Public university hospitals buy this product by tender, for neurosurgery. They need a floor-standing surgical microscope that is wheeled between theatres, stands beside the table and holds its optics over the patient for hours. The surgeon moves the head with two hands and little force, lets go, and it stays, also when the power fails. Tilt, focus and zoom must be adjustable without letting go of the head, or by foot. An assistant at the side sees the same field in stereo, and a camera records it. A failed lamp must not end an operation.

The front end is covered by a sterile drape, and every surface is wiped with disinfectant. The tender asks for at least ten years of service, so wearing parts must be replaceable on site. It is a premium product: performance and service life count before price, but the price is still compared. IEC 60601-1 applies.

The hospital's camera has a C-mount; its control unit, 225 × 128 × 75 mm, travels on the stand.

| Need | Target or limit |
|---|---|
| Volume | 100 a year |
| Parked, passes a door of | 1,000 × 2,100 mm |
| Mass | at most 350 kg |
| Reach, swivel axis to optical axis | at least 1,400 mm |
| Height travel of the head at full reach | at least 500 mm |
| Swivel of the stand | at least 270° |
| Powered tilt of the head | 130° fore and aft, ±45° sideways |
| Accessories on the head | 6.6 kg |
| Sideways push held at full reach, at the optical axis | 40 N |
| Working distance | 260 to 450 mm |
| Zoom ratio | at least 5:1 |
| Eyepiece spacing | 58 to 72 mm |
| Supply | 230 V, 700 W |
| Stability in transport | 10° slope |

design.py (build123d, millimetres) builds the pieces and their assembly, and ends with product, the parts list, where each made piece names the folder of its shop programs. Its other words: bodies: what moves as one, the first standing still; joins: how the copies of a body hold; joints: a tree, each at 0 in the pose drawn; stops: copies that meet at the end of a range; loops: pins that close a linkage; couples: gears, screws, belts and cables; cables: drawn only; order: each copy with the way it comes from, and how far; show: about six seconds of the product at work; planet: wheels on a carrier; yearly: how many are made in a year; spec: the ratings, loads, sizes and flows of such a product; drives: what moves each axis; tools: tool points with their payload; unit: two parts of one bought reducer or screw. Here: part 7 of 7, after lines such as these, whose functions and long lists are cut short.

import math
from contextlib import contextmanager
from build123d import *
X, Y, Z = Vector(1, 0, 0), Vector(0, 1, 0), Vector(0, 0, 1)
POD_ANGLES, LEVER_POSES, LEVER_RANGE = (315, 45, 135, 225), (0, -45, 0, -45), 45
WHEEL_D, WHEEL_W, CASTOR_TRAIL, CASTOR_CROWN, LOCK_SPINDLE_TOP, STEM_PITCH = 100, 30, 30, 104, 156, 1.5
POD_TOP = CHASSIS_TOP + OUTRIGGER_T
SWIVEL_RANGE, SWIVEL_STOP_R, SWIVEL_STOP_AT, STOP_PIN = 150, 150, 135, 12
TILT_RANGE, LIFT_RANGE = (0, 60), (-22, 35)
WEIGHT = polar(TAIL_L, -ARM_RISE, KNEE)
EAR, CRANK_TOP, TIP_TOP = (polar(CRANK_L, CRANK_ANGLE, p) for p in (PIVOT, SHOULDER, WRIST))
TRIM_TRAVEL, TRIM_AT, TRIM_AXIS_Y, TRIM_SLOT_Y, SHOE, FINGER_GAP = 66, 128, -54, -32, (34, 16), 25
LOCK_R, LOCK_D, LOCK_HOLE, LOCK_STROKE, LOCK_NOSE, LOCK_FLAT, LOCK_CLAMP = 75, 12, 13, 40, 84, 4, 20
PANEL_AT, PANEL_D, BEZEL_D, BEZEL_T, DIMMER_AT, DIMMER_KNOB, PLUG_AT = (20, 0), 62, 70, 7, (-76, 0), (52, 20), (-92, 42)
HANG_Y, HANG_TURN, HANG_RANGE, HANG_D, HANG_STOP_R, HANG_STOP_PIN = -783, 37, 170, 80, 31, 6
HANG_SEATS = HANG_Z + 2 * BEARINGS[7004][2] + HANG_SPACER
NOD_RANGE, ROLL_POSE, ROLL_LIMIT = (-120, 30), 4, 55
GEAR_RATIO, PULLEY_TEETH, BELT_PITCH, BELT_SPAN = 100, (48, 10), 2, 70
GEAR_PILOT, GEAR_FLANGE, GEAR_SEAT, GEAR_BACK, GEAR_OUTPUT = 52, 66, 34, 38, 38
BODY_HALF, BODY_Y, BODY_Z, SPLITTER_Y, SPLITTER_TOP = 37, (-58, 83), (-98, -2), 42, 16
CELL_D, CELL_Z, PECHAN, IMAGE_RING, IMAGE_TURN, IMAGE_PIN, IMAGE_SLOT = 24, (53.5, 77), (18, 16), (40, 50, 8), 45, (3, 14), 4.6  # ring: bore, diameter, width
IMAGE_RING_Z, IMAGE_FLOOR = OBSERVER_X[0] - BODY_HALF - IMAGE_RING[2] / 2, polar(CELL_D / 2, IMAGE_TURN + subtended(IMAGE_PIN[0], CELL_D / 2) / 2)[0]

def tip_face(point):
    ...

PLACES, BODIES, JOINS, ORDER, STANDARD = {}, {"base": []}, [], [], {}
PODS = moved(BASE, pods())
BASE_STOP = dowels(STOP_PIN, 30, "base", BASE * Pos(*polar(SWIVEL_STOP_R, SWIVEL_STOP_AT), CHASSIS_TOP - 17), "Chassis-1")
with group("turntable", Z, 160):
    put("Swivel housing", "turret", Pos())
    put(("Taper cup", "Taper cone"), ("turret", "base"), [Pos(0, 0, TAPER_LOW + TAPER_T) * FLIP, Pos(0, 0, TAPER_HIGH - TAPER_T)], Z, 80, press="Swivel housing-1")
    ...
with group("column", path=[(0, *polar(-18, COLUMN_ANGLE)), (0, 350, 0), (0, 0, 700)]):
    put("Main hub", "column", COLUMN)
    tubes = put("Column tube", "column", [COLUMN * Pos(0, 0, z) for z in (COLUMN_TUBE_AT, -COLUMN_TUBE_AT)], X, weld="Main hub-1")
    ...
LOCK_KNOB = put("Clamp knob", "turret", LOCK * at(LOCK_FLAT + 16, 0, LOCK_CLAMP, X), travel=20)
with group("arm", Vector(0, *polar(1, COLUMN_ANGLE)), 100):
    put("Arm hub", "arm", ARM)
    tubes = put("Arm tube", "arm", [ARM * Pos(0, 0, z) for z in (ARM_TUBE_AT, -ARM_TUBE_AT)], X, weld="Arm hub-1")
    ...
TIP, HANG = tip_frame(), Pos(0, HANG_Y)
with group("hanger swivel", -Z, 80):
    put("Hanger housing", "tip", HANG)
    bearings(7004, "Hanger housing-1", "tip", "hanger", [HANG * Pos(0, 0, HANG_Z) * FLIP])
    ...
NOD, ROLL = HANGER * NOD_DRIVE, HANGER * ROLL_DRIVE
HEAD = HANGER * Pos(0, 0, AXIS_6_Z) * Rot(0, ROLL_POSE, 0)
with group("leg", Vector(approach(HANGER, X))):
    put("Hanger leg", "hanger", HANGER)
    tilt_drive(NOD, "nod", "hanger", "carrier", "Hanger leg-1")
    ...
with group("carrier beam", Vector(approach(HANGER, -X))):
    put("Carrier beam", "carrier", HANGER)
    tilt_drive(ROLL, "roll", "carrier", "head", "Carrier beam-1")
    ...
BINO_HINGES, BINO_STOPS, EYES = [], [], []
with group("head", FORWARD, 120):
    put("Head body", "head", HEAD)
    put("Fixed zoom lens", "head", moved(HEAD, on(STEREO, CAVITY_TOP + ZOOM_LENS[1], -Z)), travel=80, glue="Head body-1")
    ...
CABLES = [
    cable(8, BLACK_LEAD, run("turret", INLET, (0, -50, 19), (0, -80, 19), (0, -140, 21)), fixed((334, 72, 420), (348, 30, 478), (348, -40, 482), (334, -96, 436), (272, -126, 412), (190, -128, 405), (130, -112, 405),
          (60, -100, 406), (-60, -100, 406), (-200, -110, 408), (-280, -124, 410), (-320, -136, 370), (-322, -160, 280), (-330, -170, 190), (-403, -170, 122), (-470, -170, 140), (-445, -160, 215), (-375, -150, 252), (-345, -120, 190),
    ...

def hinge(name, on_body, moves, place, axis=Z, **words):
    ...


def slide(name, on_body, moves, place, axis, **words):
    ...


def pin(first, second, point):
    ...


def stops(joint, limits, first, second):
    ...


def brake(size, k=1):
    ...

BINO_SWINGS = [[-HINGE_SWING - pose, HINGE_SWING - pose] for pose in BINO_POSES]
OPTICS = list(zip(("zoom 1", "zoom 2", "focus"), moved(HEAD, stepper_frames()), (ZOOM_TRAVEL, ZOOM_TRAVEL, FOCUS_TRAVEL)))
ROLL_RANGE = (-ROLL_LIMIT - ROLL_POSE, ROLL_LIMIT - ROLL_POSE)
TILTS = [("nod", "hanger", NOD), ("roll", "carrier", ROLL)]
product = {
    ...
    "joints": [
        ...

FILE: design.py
        hinge("hanger", "tip", "hanger", HANG * Pos(0, 0, HANG_SEATS), range=[-HANG_RANGE, HANG_RANGE], holds_by=brake(9)),
        hinge("nod", "hanger", "carrier", NOD, range=NOD_RANGE),
        hinge("roll", "carrier", "head", ROLL, -Z, range=ROLL_RANGE),
        *(hinge(f"{name} {part}", body, f"{name} {part}", frame * Pos(x, 0, GEAR_BACK)) for name, body, frame in TILTS for part, x in (("wave", 0), ("rotor", BELT_SPAN))),
        *(slide(name, "head", name, frame, Z, range=[-travel / 2, travel / 2]) for name, frame, travel in OPTICS),
        *(hinge(f"{name} screw", "head", f"{name} screw", frame) for name, frame, _ in OPTICS),
        *(joint for k, ((lower, upper), swing) in enumerate(zip(BINO_HINGES, BINO_SWINGS), 1) for joint in (
            hinge(f"binocular {k}", "head", f"links {k}", lower, X, range=swing, holds_by=[f"Friction pin-{4 * k - 3}", f"Friction sleeve-{4 * k - 3}"]),
            hinge(f"upper hinge {k}", f"links {k}", f"binocular {k}", upper, X))),
        *(hinge(name, bridge, name, pivot, Z * side, range=swing, holds_by=pair) for name, bridge, pivot, side, swing, pair, _, _ in EYES),
        hinge("image", "head", "image", PORT * Pos(0, 0, IMAGE_RING_Z), range=[-IMAGE_TURN, IMAGE_TURN], holds_by=["Cell seal-1", "Observer tube-1"]),
        hinge("dimmer", "tip", "dimmer", TIP * tip_face(DIMMER_AT)),
        *(joint for k, (pod, pose) in enumerate(zip(PODS, LEVER_POSES), 1) for joint in (
            hinge(f"fork {k}", "base", f"fork {k}", pod * Pos(0, 0, CASTOR_CROWN)),
            hinge(f"wheel {k}", f"fork {k}", f"wheel {k}", pod * Rot(0, 0, pose) * Pos(-CASTOR_TRAIL, 0, WHEEL_D / 2), Y),
            hinge(f"lock {k}", "base", f"lock {k}", pod * Pos(0, 0, POD_TOP), range=[-LEVER_RANGE - pose, LEVER_RANGE - pose], holds_by=[f"Castor lock-{k}", f"Castor stem-{k}"]))),
    ],
    "loops": [pin("right rod", "crank", CRANK_TOP), pin("left rod", "crank", CRANK_TOP), pin("upper rod", "tip", TIP_TOP), pin("rear rod", "link", WEIGHT)],

    "stops": [
        *stops("swivel", (-SWIVEL_RANGE, SWIVEL_RANGE), TABLE_STOPS[::-1], BASE_STOP),
        *stops("tilt", TILT_RANGE, TILT_STOPS[0], "Right cheek-1"),
        *stops("lift", LIFT_RANGE, ["Arm buffer-1", LIFT_STOPS[0]], ["Upper eye-1", "Tail tube-1"]),
        *stops("lock bolt", (0, LOCK_STROKE), "Lock bolt-1", LOCK_KNOB),
        *stops("hanger", (-HANG_RANGE, HANG_RANGE), HANG_STOP, "Hanger housing-1"),
        *stops("nod", NOD_RANGE, NOD_STOP, "Hanger leg-1"),
        *stops("roll", ROLL_RANGE, ROLL_STOP, "Carrier beam-1"),
        *stops("image", (-IMAGE_TURN, IMAGE_TURN), IMAGE_STOP, "Observer tube-1"),
        *stops("trim", (0, TRIM_TRAVEL), "Trim shoe-1", "Right link plate-1"),
        *(stop for k, swing in enumerate(BINO_SWINGS, 1) for stop in stops(f"binocular {k}", swing, BINO_STOPS[k - 1], f"Binocular link-{2 * k - 1}")),
        *(stop for name, _, _, _, swing, _, stop_pin, housing in EYES for stop in stops(name, swing, stop_pin, housing)),
    ],
    "couples": [
        {"follows": "trim screw", "drive": "trim", "ratio": -360 / 4, "between": ["Trim screw-1", "Trim nut-1"], "unit": True},
        *({"follows": f"{name} screw", "drive": name, "ratio": -360 / 0.5, "between": [STEPPERS[name][1], NUTS[name]], "unit": True} for name, _, _ in OPTICS),
        *({"follows": f"{name} wave", "drive": name, "ratio": GEAR_RATIO * way, "between": [f"Gear input-{k}", f"Gear output-{k}"], "unit": True} for k, name, way in ((1, "nod", -1), (2, "roll", 1))),
        *({"follows": f"{name} rotor", "drive": f"{name} wave", "between": [f"Motor pulley-{k}", f"Gear pulley-{k}"], "belt": f"Toothed belt-{k}"} for k, name in ((1, "nod"), (2, "roll"))),
        *({"follows": f"upper hinge {k}", "drive": f"binocular {k}", "ratio": 1, "between": [f"Hinge gear-{4 * k - 1}", f"Hinge gear-{4 * k - 3}"], "planet": True} for k in (1, 2)),
    ],
    "drives": [
        *({"joint": name, "by": [f"Servo stator-{k}", f"Servo rotor-{k}"], "rated": 10, "peak": 22, "speed": 30, "brake": True} for k, name in ((1, "nod"), (2, "roll"))),
        {"joint": "trim", "by": ["Trim motor-1", "Trim screw-1"], "rated": 500, "peak": 900, "speed": 4},
        *({"joint": name, "by": STEPPERS[name], "rated": 10, "peak": 14, "speed": 6} for name, _, _ in OPTICS),
    ],
    "tools": [{"on": "Head body-1", "at": list((HEAD * Pos(0, 0, BODY_Z[0] / 2)).position), "payload_kg": 6.6}],  # 14 kg with the head's own weight
    "order": ORDER,
    "show": [
        {"move": {"tilt": 36, "lift": 8, "binocular 1": -24}, "seconds": 1.5},
        {"move": {"swivel": 35, "hanger": -60}, "seconds": 1.2},
        {"move": {"tilt": 36, "lift": -16, "nod": -45, "trim": 50}, "seconds": 1.2},
        {"move": {"roll": 22, "focus": 8, "zoom 1": 10, "zoom 2": -10}, "seconds": 1},
        {"move": {"swivel": 0, "tilt": 0, "lift": 0, "hanger": 0, "nod": 0, "roll": 0, "trim": 0, "binocular 1": 0}, "seconds": 1.6},
    ],
    "cables": CABLES,
    "spec": {"grams": 270000, "volts": 230, "watts": 700},
}
